**Kick-off: wafer handling drive for the vacuum transfer chamber**

Our tool-building customers need a robot drive that carries 300 mm wafers between stations arranged all round a vacuum chamber. We expect to build 300 a year. This is a premium product: lost wafers and downtime cost the customer far more than the drive, though waste still matters.

**Job**
- Carry blade and wafer, 1 kg together, centred 200 mm from the middle of the blade's seat.
- Run the blade straight into a station without turning it, at least 320 mm from the retracted position, in any direction.
- Fetch, deliver to the opposite station and turn back in 9 s of motion.
- The wafer lies loose: 0.3 g sideways at most.
- Repeat within 0.1 mm at the wafer's centre. The wafer's far edge may sag 1 mm.
- On emergency stop or power loss, stop on the path within 0.5 s (IEC 60204-1).

**Room**
- Retracted, without blade: inside a 510 mm circle.
- Blade seat: at most 100 mm from the chamber wall's inner face.
- Behind that face: at most 220 mm, ports included.
- Mass under 18 kg. Floor or lid mounting.

**Environment**
- One bar down to 1e-7 mbar, up to 45 °C, baked at 70 °C. Vacuum must not worsen with running hours.

**Fixed interfaces**
- The drive is fitted from inside the chamber. The wall opening takes a 184 mm pilot, and everything behind the wall must pass it. Twelve M5 threads on 212 mm; two 5 mm dowels on the same circle, 150° apart; a flat sealing land out to 250 mm.
- Existing blades centre on a 38 mm rim, with four M3 screws and one 3 mm dowel on a 32 mm circle.
- The 48 V controller stands apart. Its cable has 19 contacts and an M22 x 1 coupling.
- The tool offers a fore-line with a KF25 flange and a gauge with KF16, if you want them.

Processes and suppliers are open.

---

**Getting the wrist out straight**

I start with the stroke. A telescopic slide would fit the circle, but its bearings would run open over 320 mm beside the wafers. A symmetrical pair of folding arms needs no belts, but has two elbows and two wrist pivots, and each must be stiff and clean. I choose one arm of two equal links, with one elbow and one wrist.

If the first link swings by an angle a, the second must turn back by 2a, and the wrist then runs out 2L sin a. I stop at 70°, short of the straight position. The stroke asks for L of at least 320 / (2 sin 70°) = 170 mm. The 255 mm radius, less an elbow of 37.5 mm, allows 217 mm. I take 192 mm: 361 mm of stroke and a folded circle of 459 mm.

Two coaxial shafts do the work. The outer one swings the first link and the inner one holds the shoulder pulley. Turning both together turns the arm. The first belt runs 84 teeth to 42, the second 16 to 32, so the blade keeps its heading. Nothing electrical is in the arm, so no wire limits the turn.

**Keeping air out**

Geared motors in room air would need two rotary seals between one bar and the process. They wear or lose fluid, and gears add backlash. I let the rotors, bearings and encoders share the chamber's vacuum and put a fixed steel can between each rotor and its stator. Only static O-rings remain.

The can has a 0.5 mm wall of 316L. One bar gives 0.1 x 47.7 / 0.5 = 10 MPa of hoop stress. Magnets 94 mm across and a stator bore of 96.3 mm leave a magnetic gap of 1.15 mm; a 1 mm wall would make it 1.65 mm and cost torque. The tool's fore-line pumps the stator room through the KF25 port, so the cans' O-rings no longer hold back room air. Vacuum round the windings means their heat must leave through the housing, so each stator is screwed down on an aluminium ledge.

**Torque without gears**

I design for 1.2 kg. At full reach its centre is 561 mm out. A 640 mm/s limit there means 65°/s, and a 0.45 s ramp takes 1.2 x 0.561² x 1.13 / 0.45 = 0.95 N m for the payload. The arm adds to that, so I want 2 N m continuous and 6 N m peak from each motor. Eighteen slots, twenty samarium-cobalt poles and a 22 mm stack should give about 3.2 N m an ampere, to be tested. Then 0.64 A is enough, and copper loses 3 x 0.64² x 6.5 = 8 W.

Folded, the arm turns at 180°/s. With the wafer 200 mm out, turning and stopping together give √(1.97² + 1.40²) = 2.4 m/s², or 0.25 g.

**What the belts ask for**

Peak torque pulls 6 / 0.0401 = 150 N in the first belt, 12 mm wide and 3 mm in pitch. At the wrist the same torque arrives one to one: 6 / 0.0255 = 236 N, so that belt is 9 mm wide with a 5 mm pitch. Set to 125 N a run, its tight side then holds 125 + 236 / 2 = 243 N. I assume 240 and 252 N allowed in the two belts. The second margin is thin even before the link's growth in heat tightens the belt. The belt maker must confirm it at 45 °C, or the belt must be wider. The pulley gaps match the belt teeth, so the meshes have no backlash. Flanges on both sides keep the belts on with the robot either way up.

Set to 110 N a run, the first belt pulls the end of the inner shaft with 220 N, 20.5 mm beyond its support. Two thin bearings inside the outer shaft take 220 x 117.7 / 97.2 = 266 N, and the middle bearing about 46 N. The main bearings are a 50 x 66 mm angular pair. Elbow and wrist have preloaded angular pairs, because play there would show at the wafer. Each idler sits on an eccentric axle with 3.5 mm of throw. The large pulleys' lower flanges unscrew, so a belt comes off without disturbing a joint's bearings.

A pin in the first link meets rubber buffers at 82°, before the arm can straighten.

**Height, and the 184 mm hole**

The first link is 31.5 mm deep and the second 15.5 mm, each with a screwed cover. They are milled from 6061-T6 plate. The blade seat ends 88.5 mm from the wall.

Behind the wall, three turned housings and an end cover stack up to 165 mm across above a 184 mm foot. The gauge branch points outward and reaches about 90 mm from the axis, so it still passes the opening. The flange seals inside the chamber, so room air pushes the drive inward: 0.101 x π/4 x 195² = 3.0 kN, or 250 N a bolt.

**Making 300 a year**

Casting tools don't pay at this volume, and pores leak. Flange and housings are turned from 6061-T6 and finished on the mill. Shafts, posts and toothed hubs are 304, with ground bearing seats on shafts and posts. Link covers are laser cut from 5052. Laminations are laser cut, bonded and ground, which saves a punching die; the needle winder gets a lane between the coils. Magnets are sawn from sintered block. In the chamber's vacuum, the aluminium and stainless pieces that we make carry no paint, plating or anodising.

I buy bearings with perfluorinated grease, fluororubber belts and O-rings, ring encoders, lock nuts and hermetic connectors. Screws in blind holes in the chamber's vacuum are vented.

**Closing it up in the right order**

The flange gets its main bearings, outer shaft and first rotor. The can goes over the magnets before any iron comes near. Then the reach housing goes on, and its bore guides the stator down. The middle housing follows with the encoder heads already wired, then the inner shaft and the second motor in the same way. End cover, pump tee and terminal plate close the back. The first link, shoulder pulley, elbow and first belt come next, then the second link, wrist and second belt. Each belt is tensioned before its cover goes on.

**Against the memo**

- Payload 1 kg: met by calculation, designed for 1.2 kg. A ramp at full reach takes 1.2 of the 2 N m, arm included, and each wrist bearing 1.2 x 9.81 x 200 / 16 = 147 N of its 2.1 kN.
- Straight stroke 320 mm, any direction: met, 361 mm; the turn has no stop.
- Cycle 9 s: met by calculation. Four strokes of 70/95 + 0.45 s and two half turns of 1.45 s make 7.7 s.
- 0.3 g: met by calculation, 0.25 g at worst.
- Repeatability 0.1 mm: to be tested. The encoders sit on the shafts and don't see the belts. Warmth lengthens the stroke by 361 x 0.000023 = 0.008 mm a kelvin; 12 K alone would use up the 0.1 mm, so the controller must correct it.
- Sag 1 mm: to be tested; I estimate about 0.5 mm.
- Stop in 0.5 s: ramp set to 0.45 s, to be tested. There are no brakes, so the controller must store 24 J to finish a stop after power loss, and cut the drives only then (IEC 60204-1, category 1).
- Folded circle 510 mm: met, 459 mm.
- Blade seat 100 mm: met, 88.5 mm.
- Behind the wall 220 mm, through the opening: met, 200 mm, and 90 mm from the axis against 92 mm.
- Mass 18 kg: about 14 kg estimated, to be weighed.
- Floor or lid: met; gravity loads neither drive.
- 1e-7 mbar, 45 °C, 70 °C bake: materials chosen for it; gas load to be tested. The rubber belts are the likely main source.
- Vacuum over running hours: no seal slides, so none wears; to be tested.
- Wall, blade, cable, fore-line and gauge interfaces: met, with twelve M5 and two dowels 150° apart on 212 mm, the seal inside 203 mm, a 38 mm rim and 32 mm circle, 19 contacts in M22 x 1, KF25 and KF16.
- Cost: not costed; parts and hours must be priced before release.

Three more weaknesses stay open. A tooth jumped in a crash goes unseen, so the arm's timing must be checked afterwards until the chamber gets a sensor for it. Changing the first belt means taking off the second link; the buyer must say whether that downtime will do. With power off, nothing holds the arm; I must ask whether it needs brakes.

design.py (build123d, millimetres) builds the pieces and their assembly, and ends with product, the parts list, where each made piece names the folder of its shop programs. Its other words: bodies: what moves as one, the first standing still; joins: how the copies of a body hold; joints: a tree, each at 0 in the pose drawn; couples: gears, screws, belts and cables; order: each copy with the way it comes from, and how far; show: about six seconds of the product at work; stands: false if it is held, hung or bolted down; mounted: what a wall, door or bench holds; part_of: the larger machine; yearly: how many are made in a year; spec: the ratings, loads, sizes and flows of such a product; turn: leaves its place by turning; drives: what moves each axis; tools: tool points with their payload; harnesses: wires and cables with their ends, holds and runs, cut to length. Part 1 of 4:

FILE: design.py
"""Two-axis vacuum wafer transfer robot: two canned direct-drive motors on coaxial shafts and a belted two-link arm.

The reach motor swings the outer shaft and the first link. The turn motor holds the inner shaft and the shoulder pulley.
One belt turns the second link back by twice the swing and another keeps the wrist's heading, so the wrist runs straight out.
Both motors together turn the whole arm. Rotors, bearings and encoders share the chamber's vacuum; no seal rotates.
"""

import math
from collections import namedtuple

from build123d import *


Bearing = namedtuple("Bearing", "bore outside width balls", defaults=[0])
Belt = namedtuple("Belt", "pitch land back gap relief_d relief_rise")
Groove = namedtuple("Groove", "width depth")
Lead = namedtuple("Lead", "gauge amps hole")
Nut = namedtuple("Nut", "thread outside face width")
Port = namedtuple("Port", "rim recess")
Post = namedtuple("Post", "pilot flange flange_t shoulder")
Rim = namedtuple("Rim", "outside seat bore")
Screws = namedtuple("Screws", "standard d length places thread_depth vented", defaults=[0, False])
Seal = namedtuple("Seal", "bore cord")
Socket = namedtuple("Socket", "ref y nets")
Stage = namedtuple("Stage", "belt root_teeth tip_teeth belt_teeth belt_w idler timing")

# ---------------------------------------------------------------- Shop standards
FIT, WIDE_FIT = 0.04, 0.1  # play of a spigot, and of one over 90 across that aligns no bearing, taken off its diameter
PRESS_SEAT = {3: 2.98, 4: 3.97, 8: 7.97}  # reamers for pressed pins: under size by twice the hole's tolerance or more
COVER_PLAY, SHEET_PLAY, RUNNING_GAP = 0.2, 0.3, 0.5
EDGE, FINE_EDGE, RING_EDGE = 0.5, 0.3, 0.2  # chamfers of outside edges, of seats and of thin rings
LEAD_IN = 1  # chamfer that an O-ring passes
CAP_SCREW, SUNK_SCREW, BUTTON_SCREW = "ISO4762", "ISO10642", "ISO7380"
PITCH = {2: 0.4, 2.5: 0.45, 3: 0.5, 4: 0.7, 5: 0.8}
CLEARANCE = {2: 2.4, 2.5: 2.9, 3: 3.4, 4: 4.5, 5: 5.5}
COUNTERBORE = {2.5: 5, 3: 6, 4: 7.5, 5: 9.5}
HEAD_SINK = {3: 3.2, 5: 5.5}  # counterbores that bring a cap screw's head under the face
CAP_HEAD = {2: 3.8, 2.5: 4.5, 3: 5.5, 4: 7}
CAP_KEY = {2: 1.5, 2.5: 2, 3: 2.5, 4: 3}
SUNK_KEY = {2: 1.3, 2.5: 1.5, 3: 2, 4: 2.5, 5: 3}
SUNK_HEAD, BUTTON_HEAD, BUTTON_H, VENT = 2.24, 1.9, 0.55, 0.25  # heads, and the bore of a vented screw or dowel, in diameters
DOWEL_D, DOWEL_L, DOWEL_SINK = 3, 10, 5
SOCKET_KEY, SOCKET_H, SOCKET_PILOT_D, SOCKET_PILOT_H = 4, 4, 4.1, 5  # a hexagon socket, and its broach's pilot
DRILL_POINT = 140
REAM_STOCK, REAM_RUN = 0.2, 0.6  # a reamed hole is drilled this much smaller and deeper
THREAD_RELIEF, GRINDING_RELIEF = Groove(3, 1.15), Groove(1.5, 0.2)  # as deep as those of DIN 76 and DIN 509, but narrower and square
GLAND = {1: Groove(1.4, 0.75), 1.5: Groove(2, 1.15), 2: Groove(2.7, 1.5), 5: Groove(6.5, 3.8)}  # by O-ring cord: squeezed 23 to 25%
RACE_GAP, RACE_GROOVE, CAGE_T, CAGE_H, CAGE_RISE = 0.6, 0.52, 0.35, 0.8, 0.2  # open bearings, in ball diameters; angular ones keep both shoulders
INNER_RING, OUTER_RING = 0.32, 0.64  # shielded bearings, as shares of the section
PISTON_CORD = 2  # of the O-rings round spigots
PISTON_DROP = 2 * GLAND[PISTON_CORD].depth

# ---------------------------------------------------------------- Pose and travel
# The robot hangs from a chamber lid and works either way up. Levels (_Z) count from the flange's arm side.
LINK = 192  # shoulder to elbow, and elbow to wrist
HEADING = 86  # direction in which the wrist runs out
SWING = 18  # of the first link from the folded position
SWING_LIMIT = 70  # the controller's limit, each way: the wrist runs out 361
SWING_STOP = 82  # hard stop: the links lie nearly in line and take a pull at the wrist off the first belt
PAYLOAD_KG, WAFER_OFFSET = 1.2, 200  # the user's blade with its wafer, and their centre from the wrist axis
FIRST_ANGLE = HEADING - 90 + SWING
SECOND_ANGLE = HEADING + 90 - SWING

# ---------------------------------------------------------------- Chamber flange and housing
FLANGE_D, FLANGE_T = 225, 17
CHAMBER_SEAL = Seal(190, 5)
CHAMBER_SEAL_FREE = Seal(186, 5)  # as bought: stretched 2%, it stays in its groove either way up
CHAMBER_CIRCLE, CHAMBER_DOWEL_D = 212, 5
FOOT_D, BOSS_H, FOOT_T = 184, 7, 9
FOOT_CIRCLE, FOOT_DOWEL_ANGLE, FOOT_STEP = 177, -78, 45  # eight stations: two dowels, six screws
SPIGOT_H, CAN_BOSS_D, CAN_BOSS_H = 6.5, 116, 9
HOUSING_D, TOP_Z = 156, 164
BAND_D, BAND_Z, BAND_H, BAND_CHAMFER = 165, 69, 63.5, 4
BAND_FIT = 0.07  # play of the reach housing in the middle housing, which it aligns with the main bearings
BAND_SEAL = Seal(131, 2)
ROOM_H = 40  # height of each stator's room
TIE_CIRCLE, TIE_ANGLE, TIE_GRIP = 144, 25, 37  # screws down through the turn housing
LOWER_TIE_CIRCLE, LOWER_TIE_ANGLE, LOWER_TIE_GRIP = 147, 40, 35.5  # and through the middle housing
COVER_D, COVER_T, COVER_RIM_T = 152, 17, 9
CAVITY_D = 92  # round the encoders
NUT_RECESS = 1  # in the flange, under the main nut
WEB_Z, WEB_T, WEB_RECESS = 85, 10, 0.5  # middle bearing carrier
WEB_VENT_CIRCLE, WEB_VENT_COUNT, WEB_VENT_D = 85, 6, 6
LABEL_Z, LABEL_H, LABEL_T, LABEL_CORNER = 133.5, 21.5, 0.5, 1.5
LABEL_FROM, LABEL_ARC = -50, 44
FOOT_Z = FLANGE_T + BOSS_H
REACH_Z = FOOT_Z + CAN_BOSS_H
MIDDLE_Z = REACH_Z + ROOM_H
COVER_Z = TOP_Z - COVER_T
TURN_Z = COVER_Z - ROOM_H

# ---------------------------------------------------------------- Pump tee
# The tool's fore-line pumps the stator room through the stem, and a gauge on the branch reads it: about 2e-4 mbar l/s from windings and
# seals against 0.1 l/s through the ducts keep it under 0.1 mbar. The chamber's own pump serves the rotor space
KF25, KF16 = Port(40, 26.2), Port(30, 17.2)  # ISO 2861
KF_RIM_T, KF_RECESS_H, KF_TAPER = 3, 2.5, 15
TEE_R, TEE_ANGLE, TEE_H = 46, -27, 53
TEE_FOOT_D, TEE_FOOT_T, TEE_CIRCLE = 56, 9, 47
TEE_SOCKET_H, TEE_SEAL = 4, Seal(28, 2)
STEM_D, STEM_BORE = 30, 24
BRANCH_D, BRANCH_BORE, BRANCH_L, BRANCH_DROP = 20, 16, 43, 20
BRANCH_SEAT = 10.5  # floor of the branch's socket, from the stem's axis
PUMP_WELL_H = 9  # the well under the tee
STEM_L = TEE_H - TEE_FOOT_T + TEE_SOCKET_H

# ---------------------------------------------------------------- Terminal plate, receptacle and evacuation plug
PLATE_R, PLATE_ANGLE, PLATE_D, PLATE_T = 42.5, -148, 60, 8
PLATE_CIRCLE, PLATE_SEAL = 52, Seal(42, 1.5)
WELL_D, WELL_H = 38, 9  # wiring well under the plate
WAY_R, WAY_W, WAY_H, PUMP_WAY_L, WIRE_WAY_L = 54.5, 9, 12, 25, 30  # the end cover's slots, from the stator room up into its wells
RECEPTACLE_D, RECEPTACLE_PITCH, RECEPTACLE_H = 22, 1, 18.5
RECEPTACLE_SPIGOT_D, RECEPTACLE_BORE, RECEPTACLE_FLOOR, RECEPTACLE_KEY = 20, 17.5, 6, 2
CONTACT_D, CONTACT_HOLE, CONTACT_PITCH, CONTACT_TAIL, CONTACT_TIP = 1, 1.2, 3.3, 6, 13.5
TERMINAL_BOARD_D, BOARD_T = 36, 1.6
EARTH_R, EARTH_ANGLE, EARTH_SPACER_D, EARTH_SPACER_BORE, EARTH_SPACER_H = 14, 155, 5, 2.7, 3
TERMINAL_BOARD_DROP = EARTH_SPACER_H + BOARD_T
# Two JST PHD sockets (B10B- and B8B-PHDSS, 250 V 3 A) hang in the wire way, each on the side from which its harness comes. Their nets run from
# way 1; a net's 1 stands for the reach axis, its 2 for the turn axis. The encoder plug's two ways next to the motors stay empty
MOTOR_SOCKET = Socket("J2", -5.5, ["U1", "V1", "RETURN1", "W1", "NTC1", "U2", "NTC2", "V2", "RETURN2", "W2"])
ENCODER_SOCKET = Socket("J4", 6.5, [None, None, "GND", "+5V", "B1", "A1", "B2", "A2"])
RETURNS = {"RETURN1": "GND", "RETURN2": "GND"}  # the thermistors' returns meet on the terminal board
HARNESS_X, HARNESS_PITCH, HARNESS_HOLE = 11, 2, 0.75
PLUG_AT, PLUG_D, PLUG_H = (17.5, 0), 9.5, 9
PLUG_THREAD, PLUG_THREAD_L, PLUG_RELIEF = 5, 7, Groove(2, 0.65)
PLUG_SEAL, PLUG_GLAND_D = Seal(5.5, 1), 8
PLUG_BORE, PLUG_CROSS_HOLE = 1.5, 1  # the way past its thread

# ---------------------------------------------------------------- Side cap and the encoders' sealed terminal
CAP_ANGLE, CAP_Z, CAP_SEAT_R = -5, 95, 80.5
CAP_D, CAP_T, CAP_CIRCLE = 35, 5.5, 29.5
CAP_FACE_D, CAP_POCKET_D, CAP_POCKET_H, CAP_SEAL = 36, 18, 26, Seal(20, 1.5)
HEADER_THREAD, HEADER_PITCH, HEADER_L, HEADER_SEAL = 10, 0.75, 7, Seal(11, 1)
HEADER_D, HEADER_T, HEADER_FLATS, HEADER_LEAD_R = 16, 2, 11, 1.2
LEAD_WAY_R, LEAD_WAY_D = 40.5, 10  # the lower encoder's plug passes the web here

# ---------------------------------------------------------------- Motors
# 840 turns a phase and magnets of 1.1 T across a gap of 1.1 give 3.2 N m an ampere; the rated current loses 8 W in the copper.
# Peak torque takes 1.9 A, and 2.7 A in one lead at a standstill. Hot and at full speed it needs 19 of the 19.6 V a phase that the supply gives.
# With the payload, 1.7 N m extends the arm at 0.25 g.
RATED_TORQUE, PEAK_TORQUE, PHASE_AMPS, SUPPLY_VOLTS = 2, 6, 0.64, 48
TURN_SPEED, REACH_SPEED = 180, 95  # degrees a second
WAFER_SPEED = 640  # mm a second at its centre: this slows the turn as the arm extends, to 65 degrees a second at full reach
STOP_SECONDS, HOLD_UP_JOULES = 0.45, 24  # every ramp from or to full speed, and what the controller keeps in store for one
STATOR_D, STACK_H, STACK_Z = 128, 22, 6  # the stack's level counts from its room's floor
STATOR_SEAT_D, STATOR_SEAT_H, STATOR_CIRCLE = 118.5, 8, 123  # six screws of 800 N hold 44 N m by friction alone, hot or cold
SLOTS, SLOT_ROOT_R, TOOTH_W = 18, 58.5, 6  # 1.6 T in a tooth
SHOE_R, SHOE_W, SHOE_T = 50.5, 14, 4  # the tooth's tip, before the bore trims it; its horns carry the magnets' flux unsaturated
SLOT_INSULATION = 0.2  # epoxy on the core
# The build grows from shoe to yoke and leaves the winding needle a lane of 2.7, as wide as the slot's mouth; copper fills two fifths of the slot.
COIL_L, COIL_BUILD, COIL_END, COIL_CORNER = 7.2, (4.5, 5.8), 5, 4
COIL_TURNS, COIL_WIRE, COIL_OHMS, COIL_HOLE = 140, 0.45, 1.08, 0.7
# One bar is 10 MPa in the can's wall; from outside it would buckle at 24 bar.
CAN_D, CAN_T, CAN_PLAY, CAN_FLOAT = 96, 0.5, 0.3, 0.2  # play in the stator, and end float
CAN_RING_H, CAN_FOOT_D, CAN_HEAD_BORE, CAN_MOUTH = 6, 104, 86, 1.5  # the mouth's chamfer leads it over the magnets
POLES, MAGNET_T, MAGNET_W = 20, 3.5, 13.6  # each all but fills its flat of the yoke, which is YOKE_D across
YOKE_D, YOKE_BORE, YOKE_WEB_T, YOKE_LIP, YOKE_SKIRT = 87, 76, 5, 1, 2
YOKE_NECK_D, YOKE_NECK_BORE, YOKE_HUB_D = 68, 47, 33
SPIGOT_SEAL, CAN_FOOT_SEAL, CAN_HEAD_SEAL = (Seal(d - PISTON_DROP, PISTON_CORD) for d in (STATOR_D, CAN_FOOT_D, CAN_D))

# ---------------------------------------------------------------- Stator boards and wiring
STATOR_BOARD_D, STATOR_BOARD_BORE = 117.5, 98
STATOR_BOARD_ANGLES = (CAP_ANGLE - 60, CAP_ANGLE)  # the tooth at which phase U begins: reach motor, turn motor
INNER_LANE, MIDDLE_LANE, OUTER_LANE = 51, 54, 57  # radii of the board's tracks
COIL_PADS = {"start": (INNER_LANE, -7), "finish": (OUTER_LANE, 7)}  # radius, and angle from the coil's tooth
COIL_TAIL = 0.5  # a coil's end, beyond its board
# All leads are silver-plated copper in PTFE; sizes in AWG. A phase lead has a third more copper than the winding's wire.
PHASE_LEAD, SENSE_LEAD = Lead(24, PHASE_AMPS, hole=0.9), Lead(26, 0.001, hole=0.7)
LEADS = {"U": PHASE_LEAD, "V": PHASE_LEAD, "W": PHASE_LEAD, "NTC": SENSE_LEAD, "RETURN": SENSE_LEAD}
ENCODER_GAUGE, HEAD_GAUGE, HEAD_AMPS, DATA_AMPS = 26, 28, 0.15, 0.04
PAD_ROW_ANGLE, PAD_STEP = 31.5, 3.25  # the leads' pads stand in one row
MOTOR_PADS = {name: (MIDDLE_LANE, PAD_ROW_ANGLE + k * PAD_STEP) for k, name in enumerate(["RETURN", "NTC", "U", "V", "W"], -2)}
PAD_RELIEF, PAD_RELIEF_R, PAD_RELIEF_FROM, PAD_RELIEF_ARC = Groove(11, 3.5), 55.5, 26, 25  # a pocket over that row, for the leads' bends and their tie's head
# Two slotted ears on each board take the ties (ETFE, 2.5 wide) that keep every pull off the solder joints and the sealed terminal.
MOTOR_EAR, ENCODER_EAR = 50, -10  # angles, between coils
EAR_R, EAR_L, EAR_BRIDGE, EAR_SLOT, EAR_FILLET = 61, 9, 3, (4, 1.3), 1
DUCT_R, DUCT_D, DUCT_MOUTH_D = 62, 4, 5.4
DUCT_NOTCH = Groove(DUCT_D, 3.5)  # in the stator's back; on either side it leaves half a tooth's width of iron
DUCT_ANGLES = ENCODER_DUCT, MOTOR_DUCT = CAP_ANGLE, CAP_ANGLE + 20
# Both harnesses keep their slack in a gallery round the turn housing's bore, out of the way of the end cover's spigot. Drawn in across the
# stator board, they let the terminal plate rise 45 with both plugs on; as it goes down they spring back out.
GALLERY = Groove(6, 4)
# Two clamps press each encoder head's lead into the corner of web and wall, 6 from the scale that turns.
LEAD_CLAMP, LEAD_CLAMP_R, LEAD_CLAMP_ANGLES, LEAD_SCREW_R = (5.5, 7, 3), 43, (35, 90), 42.25
LEAD_SEAT = Groove(1.8, 1.7)  # the room that a clamp leaves for a lead of 1.9
STATOR_BOARD_Z = STACK_Z + STACK_H + COIL_END

# ---------------------------------------------------------------- Shafts, bearings and encoders
MAIN_BEARING, MAIN_BEARING_Z = Bearing(50, 66, 8, balls=26), 1  # a pair, back to back
MAIN_OUTER_LAND, MAIN_INNER_LAND = 62.5, 54.5  # a land touches one ring only
MAIN_SPACER_H, MAIN_SPACER_BORE, SPACER_PLAY = 6, 61.5, 0.1
NIP = 0.03  # the spacers are ground to suit the pair, so that the shoulder ring meets it this much before the flange
MIDDLE_BEARING, MIDDLE_LAND = Bearing(25, 41, 8, balls=15), 37.5
CLAMP_D, CLAMP_T, CLAMP_CIRCLE = 55, 4, 48
CLAMP_GAP = 0.2  # the middle bearing stands proud of the web by more than the tolerances of its width and its seat
# Two 6705 between the shafts take the first belt's pull: its 220 N are 265 N on them, a sixth of their static rating, and 45 N on the
# middle bearing, which alone locates the inner shaft. Their outer rings, to which the pull stands still, float. The two spigots' play tilts
# the shaft by under 2 minutes. The shoulder pulley's screws, at 0.8 N m, clamp the inner rings with 5 kN, 115 MPa on the shaft's shoulder.
NOSE_BEARING, NOSE_Z, NOSE_LAND = Bearing(25, 32, 4, balls=21), -10, 27.2
NOSE_GAP = 0.5  # between shaft and pulley: twice what the two bearings may lack in width
MAIN_NUT, MIDDLE_NUT, NUT_PITCH = Nut(50, 70, 64, 14), Nut(25, 38, 33, 12), 1.5
NUT_SLOTS, NUT_SLOT, NUT_SCREW = 3, Groove(5, 2), Groove(6, 1)  # for the hook spanner; the locking screws lie between them
NUT_TRAVEL = 1  # thread left under a tight nut
ROTOR_SPACER_H = 18  # lifts the inner nut out of the turn rotor's cup, where spanner and key reach it
OUTER_BORE, OUTER_PILOT_D, OUTER_PILOT_H, OUTER_TOP_D = 30, 35, 7, 46
ROTOR_CIRCLE, ROTOR_PILOT_H = 38, 1
INNER_D = 28
INNER_BORE, INNER_BORE_L, TAIL_BORE = 10, 70, 12  # the stepped bore joins the rotor space to the first link's room
KEY_W, KEY_H, KEY_L, KEY_SHAFT_DEPTH, KEY_HUB_DEPTH = 8, 5, 16, 3.1, 2  # DIN 6885-3, the low form, for shafts of 22 to 30
KEY_Z = 104
HEAD_D, HEAD_BORE, HEAD_T, HEAD_CIRCLE = 80, 56, 6, 72
HEAD_SOCKET, HEAD_SOCKET_R, HEAD_SOCKET_Z, HEAD_SOCKET_ANGLE = (5, 4.5, 5), 41.8, 3, 120  # on the head's rim, a service loop away from the terminal
HEAD_PLUG = (2.8, 3.5, 6)  # half of it goes in
CONNECTOR_GRIP = 0.06  # the plug is so much wider than its socket: their friction lock
SCALE_D, SCALE_BORE, SCALE_T, SCALE_CIRCLE = 76, 50, 3, 60
SCALE_GAP, SCALE_PILOT_H = 1, 2
MAIN_TOP_Z = MAIN_BEARING_Z + 2 * MAIN_BEARING.width + MAIN_SPACER_H
MAIN_NUT_Z = MAIN_TOP_Z + MAIN_SPACER_H
WEB_TOP_Z = WEB_Z + WEB_T
REACH_STACK_Z = REACH_Z + STACK_Z
TURN_STACK_Z = TURN_Z + STACK_Z
REACH_SCALE_Z = WEB_Z - HEAD_T - SCALE_GAP - SCALE_T
TURN_SCALE_Z = WEB_TOP_Z + HEAD_T + SCALE_GAP + SCALE_T
REACH_WEB_Z = REACH_STACK_Z + STACK_H + YOKE_LIP
OUTER_TOP_Z = REACH_WEB_Z - YOKE_WEB_T
TURN_WEB_Z = TURN_STACK_Z - YOKE_LIP + YOKE_WEB_T
MIDDLE_NUT_Z = TURN_WEB_Z + ROTOR_SPACER_H
CLAMP_Z = WEB_TOP_Z + CLAMP_GAP
MIDDLE_BEARING_Z = CLAMP_Z - MIDDLE_BEARING.width
NOSE_TOP_Z = NOSE_Z + 2 * NOSE_BEARING.width
MAIN_THREAD_Z = (MAIN_NUT_Z - NUT_TRAVEL, MAIN_NUT_Z + MAIN_NUT.width + NUT_PITCH)
MIDDLE_THREAD_Z = (MIDDLE_NUT_Z - NUT_TRAVEL, MIDDLE_NUT_Z + MIDDLE_NUT.width + NUT_PITCH)

# ---------------------------------------------------------------- Arm
SHOULDER_D, SHOULDER_RING_T, SHOULDER_DISC_T = 113, 5, 3
SHOULDER_CIRCLE = 90
LIP_H, SHOULDER_LIP_BORE, SHOULDER_LIP_W = 2, 103, 2.5  # dust lips: the disc's runs in a groove of the ring
LIP_GROOVE_BORE, LIP_GROOVE = SHOULDER_LIP_BORE - 2 * RUNNING_GAP, Groove(SHOULDER_LIP_W + 2 * RUNNING_GAP, LIP_H)
FIRST_ROOT_D, FIRST_TIP_D, FIRST_H, FIRST_COVER_T = 102, 75, 31.5, 2
FIRST_WALL, FIRST_DECK, FIRST_CIRCLE = 8, 5, 42
FIRST_COVER_MARGIN, FIRST_COVER_ANGLE, FIRST_COVER_ROWS = 5, 135, (18, 95, 172)  # its button-head screws
ELBOW_CAP_T, ELBOW_CAP_INNER_D, ELBOW_CAP_FILLET = 6.5, 70, 2
ELBOW_CAP_SCREW_R, ELBOW_CAP_ANGLES = 33, (25, 75)
ELBOW_LIP_D, ELBOW_REBATE_D, ELBOW_REBATE_H = 51.5, 62, FIRST_COVER_T + COVER_PLAY  # the cap's dust lip, and its lap under the cover
SECOND_Z, SECOND_W, SECOND_H, SECOND_COVER_T = -50, 66, 15.5, 1.5
WAIST_W, WAIST, WAIST_FILLET, WAIST_ROUND = 50, (27, 38, 107, 118), 5, 2  # its four corners lie so far from the elbow
SECOND_DECK = 3
# The second link's room only follows the belt; beside the idler's run a solid wall takes the payload's twist.
# The wrist bay's wall stands half a tooth's height behind the belt, which cannot ride out of mesh there
ELBOW_BAY_D, IDLER_BAY_D, WRIST_BAY_D, SECOND_POCKET_W, SECOND_THROAT = 51, 33, 55.5, 30, (130, 3)
SECOND_COVER_R, SECOND_COVER_ROWS, WAIST_SCREWS = WRIST_BAY_D / 2 + 2, (14, 126, 176), [(50, -21.5), (50, 21.5), (95, 21.5)]  # its screws
RIB_W, RIB_FILLET = 26, 4  # across the first belt's room, over the idler
WRIST_D, WRIST_Z, WRIST_PLATE_T = 38, -68.5, 3
WRIST_PLATE_BORE, WRIST_PILOT_H, WRIST_CIRCLE = 21, 0.8, 31
BLADE_CIRCLE, BLADE_SCREW_ROOM = 32, 2  # the blade's screws, and the room for their tips in the hub
DISC_Z = -SHOULDER_RING_T - RUNNING_GAP
FIRST_Z = DISC_Z - SHOULDER_DISC_T
FLANGE_HEIGHT = WRIST_PLATE_T - WRIST_Z
FIRST_TAPER = math.degrees(math.asin((FIRST_ROOT_D - FIRST_TIP_D) / 2 / LINK))

# ---------------------------------------------------------------- Elbow and wrist joints
# Angular pairs of 25 degrees, back to back. Each inner spacer is ground PRELOAD shorter than its hub's land as measured: about 200 N,
# which the payload does not lift. Their lines of pressure lie 32 and 16 apart; elbow and wrist tilt by 0.1 and 0.25 mrad under it.
ELBOW_BEARING, WRIST_BEARING, PRELOAD = Bearing(20, 32, 7, balls=14), Bearing(17, 26, 5, balls=16), 0.015  # 71804, 71803
ELBOW_HIGH_Z, WRIST_HIGH_Z = -22, -56.5  # tops of the upper bearings
ELBOW_LOW_Z, WRIST_LOW_Z = -49, -67.5  # undersides of the lower bearings
ELBOW_POST, WRIST_POST = Post(16, 42, 5, 23.5), Post(12, 36, 3, 19.8)
ELBOW_POST_CIRCLE, WRIST_POST_CIRCLE = 31, 27
POST_SOCKET_H = 2.9
RETAINER_T, RETAINER_BOSS_D, RETAINER_BOSS_H = 2.5, 14, 4  # its screw's 2.5 kN stress it to 105 MPa, half of yield, and dish it by 0.01
PRELOAD_GAP = 0.7  # a post ends this much short, so that its screw clamps the inner rings of the narrowest pair that ISO 492 allows
HUB_D, HUB_CIRCLE, HUB_PILOT_D, HUB_PILOT_H = 48, 42, 35, 1.5
HUB_LAND_D, WRIST_LAND_D = 29, 23.5
HUB_FLANGE_D = 53  # it sheds dust outside the elbow cap's lip, and leaves 3 to the link's wall for the belt, 2.4 thick, to pass
HUB_FLANGE_Z = FIRST_Z - FIRST_H + LIP_H + RUNNING_GAP
LINK_DOWEL_D, LINK_DOWEL_L = 4, 12
# The reach axis's stop: 150 N pulled at the wrist is 200 N in the first belt, 235 N on the pin and 55 MPa in its seat.
STOP_R, STOP_D, STOP_L, STOP_GROOVE = 34, 8, 10, Groove(9, 4.5)
STOP_RIM_BORE, STOP_RIM_T = 52, 5.5  # the shoulder pulley's flange rises toward the deck, so that the pin is short
# A rubber buffer in each end of the groove takes an overrun at full speed, 0.25 J, in about 6 degrees and with less than 300 N.
BUFFER_D, BUFFER_H, BUFFER_SEAT_D = 12, 4, 11.8

# ---------------------------------------------------------------- Belt stages: GT form (3GT and 5GT)
# land and back lie inside and outside the pitch line. The gap has the size of the belt's tooth, which bears on both flanks: the mesh has
# no backlash. The relief is the arc that clears the teeth's root fillets, with its centre so far over the tip circle.
GT3 = Belt(pitch=3, land=0.38, back=0.9, gap=Groove(1.8, 1.15), relief_d=3, relief_rise=0.9)  # works at 20 N a mm of width
GT5 = Belt(pitch=5, land=0.57, back=1.3, gap=Groove(3, 1.95), relief_d=5, relief_rise=1.5)  # works at 28 N a mm
# First belt, 240 N allowed: peak torque pulls 150 N, a hand against the stop 200 N. Set to 110 N, its runs then hold 210 and 10 N.
# Second belt, 252 N allowed: the turn motor's peak torque reaches the wrist 1:1 and pulls 236 N. Set to 125 N, its runs hold 243 and 7 N.
# timing: angle of the tip pulley's first gap, at which the free run holds whole pitches and the wrist points straight out
FIRST_STAGE = Stage(GT3, root_teeth=84, tip_teeth=42, belt_teeth=194, belt_w=12, idler=(130, 15.7), timing=1.3)
SECOND_STAGE = Stage(GT5, root_teeth=16, tip_teeth=32, belt_teeth=103, belt_w=9, idler=(140, 8.4), timing=5.8)
FIRST_FACE_Z, FIRST_FACE_H = -20, 13  # the pulleys' toothed faces run down from these levels
SECOND_FACE_Z, SECOND_FACE_H = -54.2, 10
# Every pulley has two flanges, so that the belts stay on either way up. The large pulleys' lower ones, the keepers, unscrew for a change of belt.
PULLEY_FLANGE_T, SHOULDER_FLANGE_D, POST_FLANGE_D, WRIST_FLANGE_D, POST_NOSE_H = 0.8, 84, 28, 54, 1
KEEPER_T, KEEPER_CIRCLE, WRIST_KEEPER_CIRCLE = 1.5, 66, 43.5
POST_CAP_D, POST_CAP_H, POST_RECESS_H = 14, 3, 2.9
ELBOW_RIM, WRIST_RIM, RIM_SEAT_H, RIM_PRESS = Rim(44, ELBOW_BEARING.outside, 29), Rim(WRIST_FLANGE_D, 40, 37), 1.8, 0.05
WRIST_KEEPER = Rim(WRIST_FLANGE_D, 49, WRIST_D + SPACER_PLAY)
PULLEY_HUB_Z, PULLEY_PILOT_H, PULLEY_RECESS_D, PULLEY_RECESS_H = -18, 3, 50, 7
PULLEY_CIRCLE, POST_DOWEL_R = 17.5, 6.3
IDLER, FIRST_IDLERS, SECOND_IDLERS = Bearing(15, 24, 5), 3, 2  # 6802, side by side: each row is wider than its belt
ECCENTRIC = 3.5  # its throw lengthens the belts' ways by 2 or more; length tolerance and stretch take 1.4
IDLER_LAND_D, IDLER_SPACER_T, COLLAR_T = 17.5, 1.2, 0.8
AXLE_GAP = 0.3  # an eccentric ends this much short of its link
INNER_END_Z = PULLEY_HUB_Z - PULLEY_PILOT_H
PULLEY_FLOOR_Z = INNER_END_Z - NOSE_GAP
FIRST_BELT_Z = FIRST_FACE_Z - (FIRST_FACE_H + FIRST_STAGE.belt_w) / 2
SECOND_BELT_Z = SECOND_FACE_Z - (SECOND_FACE_H + SECOND_STAGE.belt_w) / 2
FIRST_RIB_Z = FIRST_FACE_Z + (FIRST_IDLERS * IDLER.width - FIRST_FACE_H) / 2 + IDLER_SPACER_T
WRIST_KEEPER_Z = SECOND_FACE_Z - SECOND_FACE_H - PULLEY_FLANGE_T
POST_CAP_Z = SECOND_FACE_Z - SECOND_FACE_H + POST_RECESS_H - POST_CAP_H


# ================================================================ Screws, dowels and hole patterns
def polar(r, angle):
    return r * math.cos(math.radians(angle)), r * math.sin(math.radians(angle))


def circle(d, count, first=0):
    return [polar(d / 2, first + 360 * k / count) for k in range(count)]


def both_sides(points):
    return points + [(x, -y) for x, y in points if y]


def first_cover_places():
    r, slope = FIRST_ROOT_D / 2 - FIRST_COVER_MARGIN, math.radians(FIRST_TAPER)
    return both_sides([polar(r, FIRST_COVER_ANGLE)] + [(x, round(r / math.cos(slope) - x * math.tan(slope), 1)) for x in FIRST_COVER_ROWS])


def second_cover_places():
    return both_sides([(-SECOND_COVER_R, 0), *((x, SECOND_COVER_R) for x in SECOND_COVER_ROWS), (LINK + SECOND_COVER_R, 0)]) + WAIST_SCREWS


def elbow_cap_places():
    return both_sides([polar(ELBOW_CAP_SCREW_R, angle) for angle in ELBOW_CAP_ANGLES])


def idler_pivot(stage):
    x, y = stage.idler
    return x - ECCENTRIC, y


CENTRE = [(0, 0)]
FOOT_STATIONS = [polar(FOOT_CIRCLE / 2, FOOT_DOWEL_ANGLE + angle) for angle in range(0, 360, FOOT_STEP) if angle % 180]

# Stainless, on the outside.
FOOT_SCREWS = Screws(CAP_SCREW, 3, 16, FOOT_STATIONS, thread_depth=8)
TEE_SCREWS = Screws(CAP_SCREW, 3, 14, circle(TEE_CIRCLE, count=4, first=-45), thread_depth=6)
SIDE_CAP_SCREWS = Screws(CAP_SCREW, 2.5, 10, circle(CAP_CIRCLE, count=2), thread_depth=5.5)

# In the drive; those that close a blind hole in the vacuum are vented
TIE_SCREWS = Screws(CAP_SCREW, 4, 45, circle(TIE_CIRCLE, count=6, first=TIE_ANGLE), thread_depth=9.5)
LOWER_TIE_SCREWS = Screws(CAP_SCREW, 4, 45, circle(LOWER_TIE_CIRCLE, count=6, first=LOWER_TIE_ANGLE), thread_depth=11)
STATOR_SCREWS = Screws(CAP_SCREW, 2.5, 30, circle(STATOR_CIRCLE, count=6, first=CAP_ANGLE + 40), thread_depth=9)
EARTH_SCREW = Screws(CAP_SCREW, 2.5, 8, [polar(EARTH_R, EARTH_ANGLE)], thread_depth=4.5)
COVER_SCREWS = Screws(CAP_SCREW, 3, 12, circle(TIE_CIRCLE, count=6, first=TIE_ANGLE + 30), thread_depth=7.5)
PLATE_SCREWS = Screws(CAP_SCREW, 3, 10, circle(PLATE_CIRCLE, count=6, first=30), thread_depth=6)
ROTOR_SCREWS = Screws(CAP_SCREW, 4, 12, circle(ROTOR_CIRCLE, count=6), thread_depth=8.5, vented=True)
HEAD_SCREWS = Screws(CAP_SCREW, 2.5, 8, circle(HEAD_CIRCLE, count=3, first=CAP_ANGLE + 30), vented=True)  # the other head covers their holes
SCALE_SCREWS = Screws(SUNK_SCREW, 3, 8, circle(SCALE_CIRCLE, count=3), thread_depth=6, vented=True)
CLAMP_SCREWS = Screws(SUNK_SCREW, 2.5, 10, circle(CLAMP_CIRCLE, count=4, first=45))
LEAD_CLAMP_SCREWS = Screws(CAP_SCREW, 2, 8, [polar(LEAD_SCREW_R, angle) for angle in LEAD_CLAMP_ANGLES], thread_depth=6)  # their holes go through
SHOULDER_SCREWS = Screws(SUNK_SCREW, 4, 12, circle(SHOULDER_CIRCLE, count=6), thread_depth=8.5, vented=True)

# In the arm
FIRST_SCREWS = Screws(CAP_SCREW, 4, 16, circle(FIRST_CIRCLE, count=6), thread_depth=9.5, vented=True)
PULLEY_SCREWS = Screws(CAP_SCREW, 3, 12, circle(PULLEY_CIRCLE, count=4), thread_depth=8.5, vented=True)
KEEPER_SCREWS = Screws(BUTTON_SCREW, 2.5, 6, circle(KEEPER_CIRCLE, count=4), thread_depth=5.5, vented=True)
FIRST_IDLER_SCREW = Screws(SUNK_SCREW, 3, 16, [idler_pivot(FIRST_STAGE)], thread_depth=7.5, vented=True)
FIRST_COVER_SCREWS = Screws(BUTTON_SCREW, 2.5, 8, first_cover_places(), thread_depth=7, vented=True)
ELBOW_CAP_SCREWS = Screws(SUNK_SCREW, 3, 12, elbow_cap_places(), thread_depth=6.5, vented=True)
ELBOW_POST_SCREWS = Screws(SUNK_SCREW, 4, 10, circle(ELBOW_POST_CIRCLE, count=4, first=45))
POST_PULLEY_SCREW = Screws(SUNK_SCREW, 5, 20, CENTRE, thread_depth=9.5, vented=True)  # at 3 N m, locked with a dot of the magnets' epoxy
HUB_SCREWS = Screws(SUNK_SCREW, 3, 8, circle(HUB_CIRCLE, count=6), thread_depth=6, vented=True)
SECOND_IDLER_SCREW = Screws(SUNK_SCREW, 3, 10, [idler_pivot(SECOND_STAGE)], thread_depth=7.5, vented=True)
SECOND_COVER_SCREWS = Screws(SUNK_SCREW, 2, 6, second_cover_places(), thread_depth=5.5, vented=True)
WRIST_POST_SCREWS = Screws(SUNK_SCREW, 3, 6, circle(WRIST_POST_CIRCLE, count=4, first=45))
RETAINER_SCREW = Screws(SUNK_SCREW, 4, 12, CENTRE, thread_depth=10.5, vented=True)  # at 2 N m, locked with a dot of the magnets' epoxy
WRIST_KEEPER_SCREWS = Screws(SUNK_SCREW, 2, 6, circle(WRIST_KEEPER_CIRCLE, count=4, first=SECOND_STAGE.timing + 180 / SECOND_STAGE.tip_teeth),
                             thread_depth=4.5, vented=True)  # each behind a tooth
WRIST_SCREWS = Screws(SUNK_SCREW, 2.5, 8, circle(WRIST_CIRCLE, count=4), thread_depth=6, vented=True)

# The user's own, for the chamber wall and the blade
CHAMBER_BOLTS = Screws(CAP_SCREW, 5, 20, circle(CHAMBER_CIRCLE, count=12), vented=True)
BLADE_SCREWS = Screws(SUNK_SCREW, 3, 6, circle(BLADE_CIRCLE, count=4, first=45), vented=True)

# Dowels, vents, ducts and contacts
CHAMBER_DOWELS = [polar(CHAMBER_CIRCLE / 2, angle) for angle in (15, 225)]  # not opposite: the robot seats one way only
FOOT_DOWELS = circle(FOOT_CIRCLE, 2, FOOT_DOWEL_ANGLE)
ROTOR_DOWEL = polar(ROTOR_CIRCLE / 2, 30)
FIRST_DOWEL = polar(FIRST_CIRCLE / 2, 30)
PULLEY_DOWEL = polar(PULLEY_CIRCLE / 2, 45)
ELBOW_POST_DOWEL = polar(ELBOW_POST_CIRCLE / 2, 0)
POST_DOWEL = polar(POST_DOWEL_R, 0)
HUB_DOWEL = polar(HUB_CIRCLE / 2, 150)
WRIST_DOWEL = polar(BLADE_CIRCLE / 2, 202.5)
BLADE_DOWEL = polar(BLADE_CIRCLE / 2, 22.5)
BUFFER_ARC = SWING_STOP + 2 * math.degrees(math.asin((STOP_D + BUFFER_D) / 4 / STOP_R))
BUFFERS = [polar(STOP_R, angle - 90) for angle in (-BUFFER_ARC, BUFFER_ARC)]
LEAD_WAY = polar(LEAD_WAY_R, CAP_ANGLE)
WEB_VENTS = circle(WEB_VENT_CIRCLE, WEB_VENT_COUNT, CAP_ANGLE)[1:]  # the lead way stands in the first one's place
DUCTS = [polar(DUCT_R, angle) for angle in DUCT_ANGLES]
CONTACTS = CENTRE + circle(2 * CONTACT_PITCH, 6) + circle(4 * CONTACT_PITCH, 12, 15)
HARNESS_PINS = [(HARNESS_X + pin.position.X, socket.y + pin.position.Y)
                for socket in (MOTOR_SOCKET, ENCODER_SOCKET) for pin in GridLocations(HARNESS_PITCH, HARNESS_PITCH, 2, len(socket.nets) // 2)]

UPWARD = (Align.CENTER, Align.CENTER, Align.MIN)
DOWNWARD = (Align.CENTER, Align.CENTER, Align.MAX)
FLIP = Rot(180, 0, 0)
TEE = Rot(0, 0, TEE_ANGLE) * Pos(TEE_R, 0)
PLATE = Rot(0, 0, PLATE_ANGLE) * Pos(PLATE_R, 0)
CAP = Rot(0, 0, CAP_ANGLE) * Pos(CAP_SEAT_R, 0, CAP_Z - MIDDLE_Z) * Rot(0, 90, 0)
HEAD_MOUTH = Rot(0, 0, HEAD_SOCKET_ANGLE) * Pos(HEAD_SOCKET_R, 0, HEAD_SOCKET_Z) * Rot(90, 0, 0)
ON_TOOTH = Pos(SHOE_R + SLOT_INSULATION, 0, STACK_Z + STACK_H / 2) * Rot(0, 90, 0)
LINK_TIP = Pos(LINK, 0)


# ================================================================ Features
def level(z):
    """A face that looks up."""
    return Pos(0, 0, z)


def underside(z):
    """A face that looks down."""
    return Pos(0, 0, z) * FLIP


def on(face, points):
    return [Pos(point) * face for point in points]


def half_section(*corners):
    """The half section of a turned piece from its corners (diameter, z) or (diameter, z, chamfer)."""
    spots = [Vector(c[0] / 2, c[1]) for c in corners]
    points = []
    for k, (corner, spot) in enumerate(zip(corners, spots)):
        neighbours = spots[k - 1], spots[(k + 1) % len(spots)]
        points += [spot + (n - spot).normalized() * corner[2] for n in neighbours] if len(corner) == 3 else [spot]
    with BuildSketch(Plane.XZ) as section:
        Polygon(*points, align=None)
    return section.sketch


def ring_section(bore, outside, height, edge=RING_EDGE):
    return half_section((bore, 0, edge), (outside, 0, edge), (outside, height, edge), (bore, height, edge))


def piston_groove(d, z, fit=WIDE_FIT):
    """Corners, going up, of an O-ring groove round a spigot."""
    half = GLAND[PISTON_CORD].width / 2
    return (d - fit, z - half), (d - PISTON_DROP, z - half), (d - PISTON_DROP, z + half), (d - fit, z + half)


def relief(d, z, groove):
    """Corners, going up from z, of a groove in which a grinding wheel or a threading tool runs out."""
    root = d - 2 * groove.depth
    return (root, z), (root, z + groove.width), (d, z + groove.width)


def nut_thread(d, start, end):
    """Corners, going up, of a lock nut's thread with its relief."""
    groove = start - THREAD_RELIEF.width
    return (d, groove), *relief(d, groove, THREAD_RELIEF), (d, end, LEAD_IN)


def kf_flange(port, tube_d, bore, z):
    """Corners of an ISO 2861 flange with its face at z, from the tube round to the bore."""
    rise, floor = (port.rim - tube_d) / 2 * math.tan(math.radians(KF_TAPER)), z - KF_RECESS_H
    return (tube_d, z - KF_RIM_T - rise), (port.rim, z - KF_RIM_T), (port.rim, z, RING_EDGE), (port.recess, z), (port.recess, floor), (bore, floor)


def drilled(face, points, d, depth):
    with Locations(*on(face, points)):
        Cylinder(d / 2, depth, align=DOWNWARD, mode=Mode.SUBTRACT)


def tapped(face, screws):
    """Blind threads, with the tap drill three pitches deeper."""
    drilled(face, screws.places, screws.d, screws.thread_depth)
    drilled(face, screws.places, screws.d - PITCH[screws.d], screws.thread_depth + 3 * PITCH[screws.d])


def tapped_through(face, screws, depth):
    drilled(face, screws.places, screws.d, depth)


def cleared(face, screws, depth):
    drilled(face, screws.places, CLEARANCE[screws.d], depth)


def counterbored(face, screws, depth, head_depth=None):
    cleared(face, screws, depth)
    drilled(face, screws.places, COUNTERBORE[screws.d], head_depth or HEAD_SINK[screws.d])


def countersunk(face, screws, depth):
    cleared(face, screws, depth)
    with Locations(*on(face, screws.places)):
        Cone(screws.d / 2, SUNK_HEAD * screws.d / 2, (SUNK_HEAD - 1) * screws.d / 2, align=DOWNWARD, mode=Mode.SUBTRACT)


def reamed(face, points, d, depth):
    drilled(face, points, d, depth)
    drilled(face, points, round(d) - REAM_STOCK, depth + REAM_RUN)


def dowel_seat(face, points, d=DOWEL_D, depth=DOWEL_SINK):
    reamed(face, points, PRESS_SEAT[d], depth)

def ring_groove(face, bore, size):
    with BuildSketch(Plane(face)) as groove:
        Circle(bore / 2 + size.width)
        Circle(bore / 2, mode=Mode.SUBTRACT)
    extrude(groove.sketch, -size.depth, mode=Mode.SUBTRACT)


def face_groove(face, seal):
    ring_groove(face, seal.bore, GLAND[seal.cord])


def hexagon(z, across_flats):
    with BuildSketch(Plane.XY.offset(z)) as outline:
        RegularPolygon(across_flats / 2, 6, major_radius=False)
    return outline.sketch


def key_socket(face):
    drilled(face, CENTRE, SOCKET_PILOT_D, SOCKET_PILOT_H)
    extrude(face * hexagon(0, SOCKET_KEY), -SOCKET_H, mode=Mode.SUBTRACT)


def stator_way(angle, length):
    """A slot in the roof of a stator's room."""
    with BuildSketch() as way:
        with Locations(Rot(0, 0, angle) * Pos(WAY_R, 0)):
            SlotOverall(length, WAY_W, rotation=90)
    return way.sketch


def pad_relief(motor):
    """Over the leads' pads of the reach motor (1) or the turn motor (2)."""
    start = STATOR_BOARD_ANGLES[motor - 1] + PAD_RELIEF_FROM
    with BuildSketch() as relief:
        SlotArc(Edge.make_three_point_arc(*[polar(PAD_RELIEF_R, start + PAD_RELIEF_ARC * k / 2) for k in range(3)]), PAD_RELIEF.width)
    return relief.sketch


def break_outline(part, *ends):
    """Chamfers the outer edge of the lowest (0) and the highest (-1) face."""
    faces = part.faces().filter_by(Plane.XY).sort_by(Axis.Z)
    chamfer([edge for end in ends for edge in faces[end].outer_wire().edges()], FINE_EDGE)


# ================================================================ Frame
def make_chamber_flange():
    """Seals on the inside of the chamber wall and carries the main bearings."""
    can_seat, spigot, step = REACH_Z - CAN_RING_H, STATOR_D - FIT, FOOT_Z + SPIGOT_H
    with BuildPart() as flange:
        revolve(half_section(
            (MAIN_BEARING.outside, 0, FINE_EDGE), (FLANGE_D, 0, EDGE), (FLANGE_D, FLANGE_T, EDGE), (FOOT_D, FLANGE_T), (FOOT_D, FOOT_Z, FINE_EDGE),
            (spigot, FOOT_Z), *piston_groove(STATOR_D, FOOT_Z + SPIGOT_H / 2, FIT), (spigot, step, FINE_EDGE), (CAN_BOSS_D, step), (CAN_BOSS_D, REACH_Z, EDGE),
            (CAN_FOOT_D, REACH_Z, LEAD_IN), (CAN_FOOT_D, can_seat), (CAVITY_D, can_seat), (CAVITY_D, can_seat - NUT_RECESS),
            (MAIN_OUTER_LAND, can_seat - NUT_RECESS), (MAIN_OUTER_LAND, MAIN_TOP_Z), (MAIN_BEARING.outside, MAIN_TOP_Z)), Axis.Z)
        face_groove(level(FLANGE_T), CHAMBER_SEAL)
        counterbored(underside(0), CHAMBER_BOLTS, FLANGE_T)
        drilled(level(FLANGE_T), CHAMBER_DOWELS, CHAMBER_DOWEL_D, FLANGE_T)
        tapped(level(FOOT_Z), FOOT_SCREWS)
        dowel_seat(level(FOOT_Z), FOOT_DOWELS)
        tapped(underside(0), SHOULDER_SCREWS)
    return flange.part


def make_reach_housing():
    """Its foot is screwed to the flange. Its bore guides the stator from 12 before the magnets down to the ledge that it is screwed to."""
    height, seat, outside = MIDDLE_Z - FOOT_Z, REACH_STACK_Z - FOOT_Z, HOUSING_D - BAND_FIT
    with BuildPart() as housing:
        revolve(half_section(
            (STATOR_D, 0, LEAD_IN), (FOOT_D, 0, EDGE), (FOOT_D, FOOT_T, EDGE), (outside, FOOT_T), (outside, height, EDGE),
            (STATOR_D, height, EDGE), (STATOR_D, seat), (STATOR_SEAT_D, seat), (STATOR_SEAT_D, seat - STATOR_SEAT_H),
            (STATOR_D, seat - STATOR_SEAT_H)), Axis.Z)
        cleared(level(FOOT_T), FOOT_SCREWS, FOOT_T)
        reamed(underside(0), FOOT_DOWELS, DOWEL_D, DOWEL_L - DOWEL_SINK + RUNNING_GAP)
        tapped_through(level(seat), STATOR_SCREWS, STATOR_SEAT_H)
        tapped(level(height), LOWER_TIE_SCREWS)
    return housing.part


def make_middle_housing():
    """Its lips centre both motor housings; it carries the turn stator, and on its web the inner shaft's bearing and both encoder heads."""
    low, high, seat, floor = BAND_Z - MIDDLE_Z, BAND_Z + BAND_H - MIDDLE_Z, TURN_STACK_Z - MIDDLE_Z, TURN_Z - MIDDLE_Z
    web, web_top, can_stop = WEB_Z - MIDDLE_Z, WEB_TOP_Z - MIDDLE_Z, CAN_RING_H + CAN_FLOAT
    bearing_d, bearing_stop = MIDDLE_BEARING.outside, MIDDLE_BEARING_Z - MIDDLE_Z
    with BuildPart() as housing:
        revolve(half_section(
            (CAN_D, 0, LEAD_IN), (HOUSING_D, 0), (HOUSING_D, low), (BAND_D, low, BAND_CHAMFER), (BAND_D, high, BAND_CHAMFER),
            (HOUSING_D, high), (HOUSING_D, seat), (STATOR_SEAT_D, seat, FINE_EDGE), (STATOR_SEAT_D, floor),
            (CAN_FOOT_D, floor, LEAD_IN), (CAN_FOOT_D, floor - CAN_RING_H), (CAVITY_D, floor - CAN_RING_H),
            (CAVITY_D, web_top + WEB_RECESS), (HEAD_D, web_top + WEB_RECESS), (HEAD_D, web_top),
            (bearing_d, web_top, FINE_EDGE), (bearing_d, bearing_stop), (MIDDLE_LAND, bearing_stop), (MIDDLE_LAND, web),
            (HEAD_D, web), (HEAD_D, web - WEB_RECESS), (CAVITY_D, web - WEB_RECESS), (CAVITY_D, can_stop), (CAN_D, can_stop)), Axis.Z)
        for face in (underside(0), level(seat)):
            face_groove(face, BAND_SEAL)
        tapped(level(seat), TIE_SCREWS)
        tapped(level(seat), STATOR_SCREWS)
        counterbored(level(seat), LOWER_TIE_SCREWS, seat, seat - LOWER_TIE_GRIP)
        drilled(level(seat), DUCTS, DUCT_D, seat)
        with Locations(polar(DUCT_R, MOTOR_DUCT)):
            Cone(DUCT_MOUTH_D / 2, DUCT_D / 2, (DUCT_MOUTH_D - DUCT_D) / 2, align=UPWARD, mode=Mode.SUBTRACT)
        extrude(pad_relief(1), PAD_RELIEF.depth, mode=Mode.SUBTRACT)
        drilled(level(web_top + WEB_RECESS), WEB_VENTS, WEB_VENT_D, WEB_T + 2 * WEB_RECESS)
        tapped_through(level(web_top), CLAMP_SCREWS, WEB_T)
        with Locations(level(web_top), underside(web)):
            tapped_through(level(0), HEAD_SCREWS, WEB_T)
            tapped(level(WEB_RECESS), LEAD_CLAMP_SCREWS)
            drilled(level(WEB_RECESS), LEAD_CLAMP_SCREWS.places, LEAD_CLAMP_SCREWS.d - PITCH[LEAD_CLAMP_SCREWS.d], WEB_T + 2 * WEB_RECESS)
        with Locations(CAP):
            drilled(level(CAP_T), CENTRE, CAP_FACE_D, CAP_T)
            drilled(level(0), CENTRE, CAP_POCKET_D, CAP_POCKET_H)
            drilled(level(0), CENTRE, HEADER_THREAD, CAP_POCKET_H + HEADER_L + 2 * HEADER_PITCH)
            drilled(level(0), CENTRE, HEADER_THREAD - HEADER_PITCH, CAP_SEAT_R - LEAD_WAY_R)
            tapped(level(0), SIDE_CAP_SCREWS)
        drilled(level(web_top + WEB_RECESS), [LEAD_WAY], LEAD_WAY_D, WEB_T + 2 * WEB_RECESS)
    return housing.part


def make_turn_housing():
    """Its bore guides the stator from 20 before the magnets down onto the middle housing. The harnesses' gallery lies level with the stator board's top."""
    height, outside = TOP_Z - TURN_STACK_Z, HOUSING_D - WIDE_FIT
    ledge, roof, gallery = height - COVER_RIM_T, COVER_Z - TURN_STACK_Z, STATOR_D + 2 * GALLERY.depth
    floor = roof - GALLERY.width
    with BuildPart() as housing:
        revolve(half_section(
            (STATOR_D, 0, FINE_EDGE), (outside, 0, EDGE), (outside, height, EDGE), (COVER_D, height, RING_EDGE), (COVER_D, ledge),
            (STATOR_D, ledge, LEAD_IN), (STATOR_D, roof, EDGE), (gallery, roof), (gallery, floor), (STATOR_D, floor, EDGE)), Axis.Z)
        counterbored(level(ledge), TIE_SCREWS, ledge, ledge - TIE_GRIP)
        tapped(level(ledge), COVER_SCREWS)
    return housing.part


def make_end_cover():
    """Closes the rotor space and the stator room."""
    roof, ledge = CAN_RING_H + CAN_FLOAT, COVER_T - COVER_RIM_T
    spigot, rim, top = STATOR_D - WIDE_FIT, COVER_D - COVER_PLAY, level(COVER_T)
    with BuildPart() as cover:
        revolve(half_section(
            (0, roof), (CAN_D, roof), (CAN_D, 0, LEAD_IN),
            (spigot, 0, EDGE), *piston_groove(STATOR_D, ledge / 2), (spigot, ledge),
            (rim, ledge, FINE_EDGE), (rim, COVER_T, FINE_EDGE), (0, COVER_T)), Axis.Z)
        counterbored(top, COVER_SCREWS, COVER_RIM_T)
        with Locations(TEE):
            drilled(top, CENTRE, STEM_BORE, PUMP_WELL_H)
            tapped(top, TEE_SCREWS)
        extrude(stator_way(TEE_ANGLE, PUMP_WAY_L), WAY_H, mode=Mode.SUBTRACT)
        with Locations(PLATE):
            drilled(top, CENTRE, WELL_D, WELL_H)
            tapped(top, PLATE_SCREWS)
        extrude(stator_way(PLATE_ANGLE, WIRE_WAY_L), WAY_H, mode=Mode.SUBTRACT)
        chamfer(cover.edges(Select.LAST).group_by(Axis.Z)[0], EDGE)  # the harnesses slide over this edge
        extrude(pad_relief(2), PAD_RELIEF.depth, mode=Mode.SUBTRACT)
    return cover.part


def make_rating_plate():
    """Rolled to the turn housing and glued on."""
    with BuildPart() as plate:
        with BuildSketch(Plane.XZ):
            with Locations(((HOUSING_D - WIDE_FIT) / 2, 0)):
                Rectangle(LABEL_T, LABEL_H, align=Align.MIN)
        revolve(axis=Axis.Z, revolution_arc=LABEL_ARC)
        fillet(plate.edges().group_by(SortBy.LENGTH)[0], LABEL_CORNER)
    return plate.part


# ================================================================ Fittings
def make_tee_foot():
    """Seals on the end cover; the stem is welded into its socket."""
    seat = TEE_FOOT_T - TEE_SOCKET_H
    with BuildPart() as foot:
        revolve(half_section(
            (STEM_BORE, 0), (TEE_FOOT_D, 0, EDGE), (TEE_FOOT_D, TEE_FOOT_T, EDGE), (STEM_D, TEE_FOOT_T), (STEM_D, seat), (STEM_BORE, seat)), Axis.Z)
        face_groove(underside(0), TEE_SEAL)
        cleared(level(TEE_FOOT_T), TEE_SCREWS, TEE_FOOT_T)
    return foot.part


def make_tee_stem():
    """The stator room's pump port, KF25."""
    side = Pos(STEM_D / 2, 0, STEM_L - BRANCH_DROP) * Rot(0, 90, 0)
    with BuildPart() as stem:
        revolve(half_section((STEM_BORE, 0), (STEM_D - FIT, 0, EDGE), *kf_flange(KF25, STEM_D - FIT, STEM_BORE, STEM_L)), Axis.Z)
        drilled(side, CENTRE, BRANCH_BORE, STEM_D / 2)
        drilled(side, CENTRE, BRANCH_D, STEM_D / 2 - BRANCH_SEAT)
    return stem.part


def make_tee_branch():
    """The stator room's gauge port, KF16."""
    tube = BRANCH_D - FIT
    with BuildPart() as branch:
        revolve(half_section((BRANCH_BORE, 0), (tube, 0, RING_EDGE), *kf_flange(KF16, tube, BRANCH_BORE, BRANCH_L - BRANCH_SEAT)), Axis.Z)
    return branch.part


def make_terminal_plate():
    """Closes the wiring well; it carries the receptacle, the evacuation plug and the earth screw."""
    top = level(PLATE_T)
    with BuildPart() as plate:
        revolve(half_section((RECEPTACLE_SPIGOT_D, 0), (PLATE_D, 0, EDGE), (PLATE_D, PLATE_T, EDGE), (RECEPTACLE_SPIGOT_D, PLATE_T, RING_EDGE)), Axis.Z)
        face_groove(underside(0), PLATE_SEAL)
        counterbored(top, PLATE_SCREWS, PLATE_T)
        tapped(underside(0), EARTH_SCREW)
        drilled(top, [PLUG_AT], PLUG_THREAD, PLATE_T)
        drilled(top, [PLUG_AT], PLUG_GLAND_D, GLAND[PLUG_SEAL.cord].depth)
    return plate.part
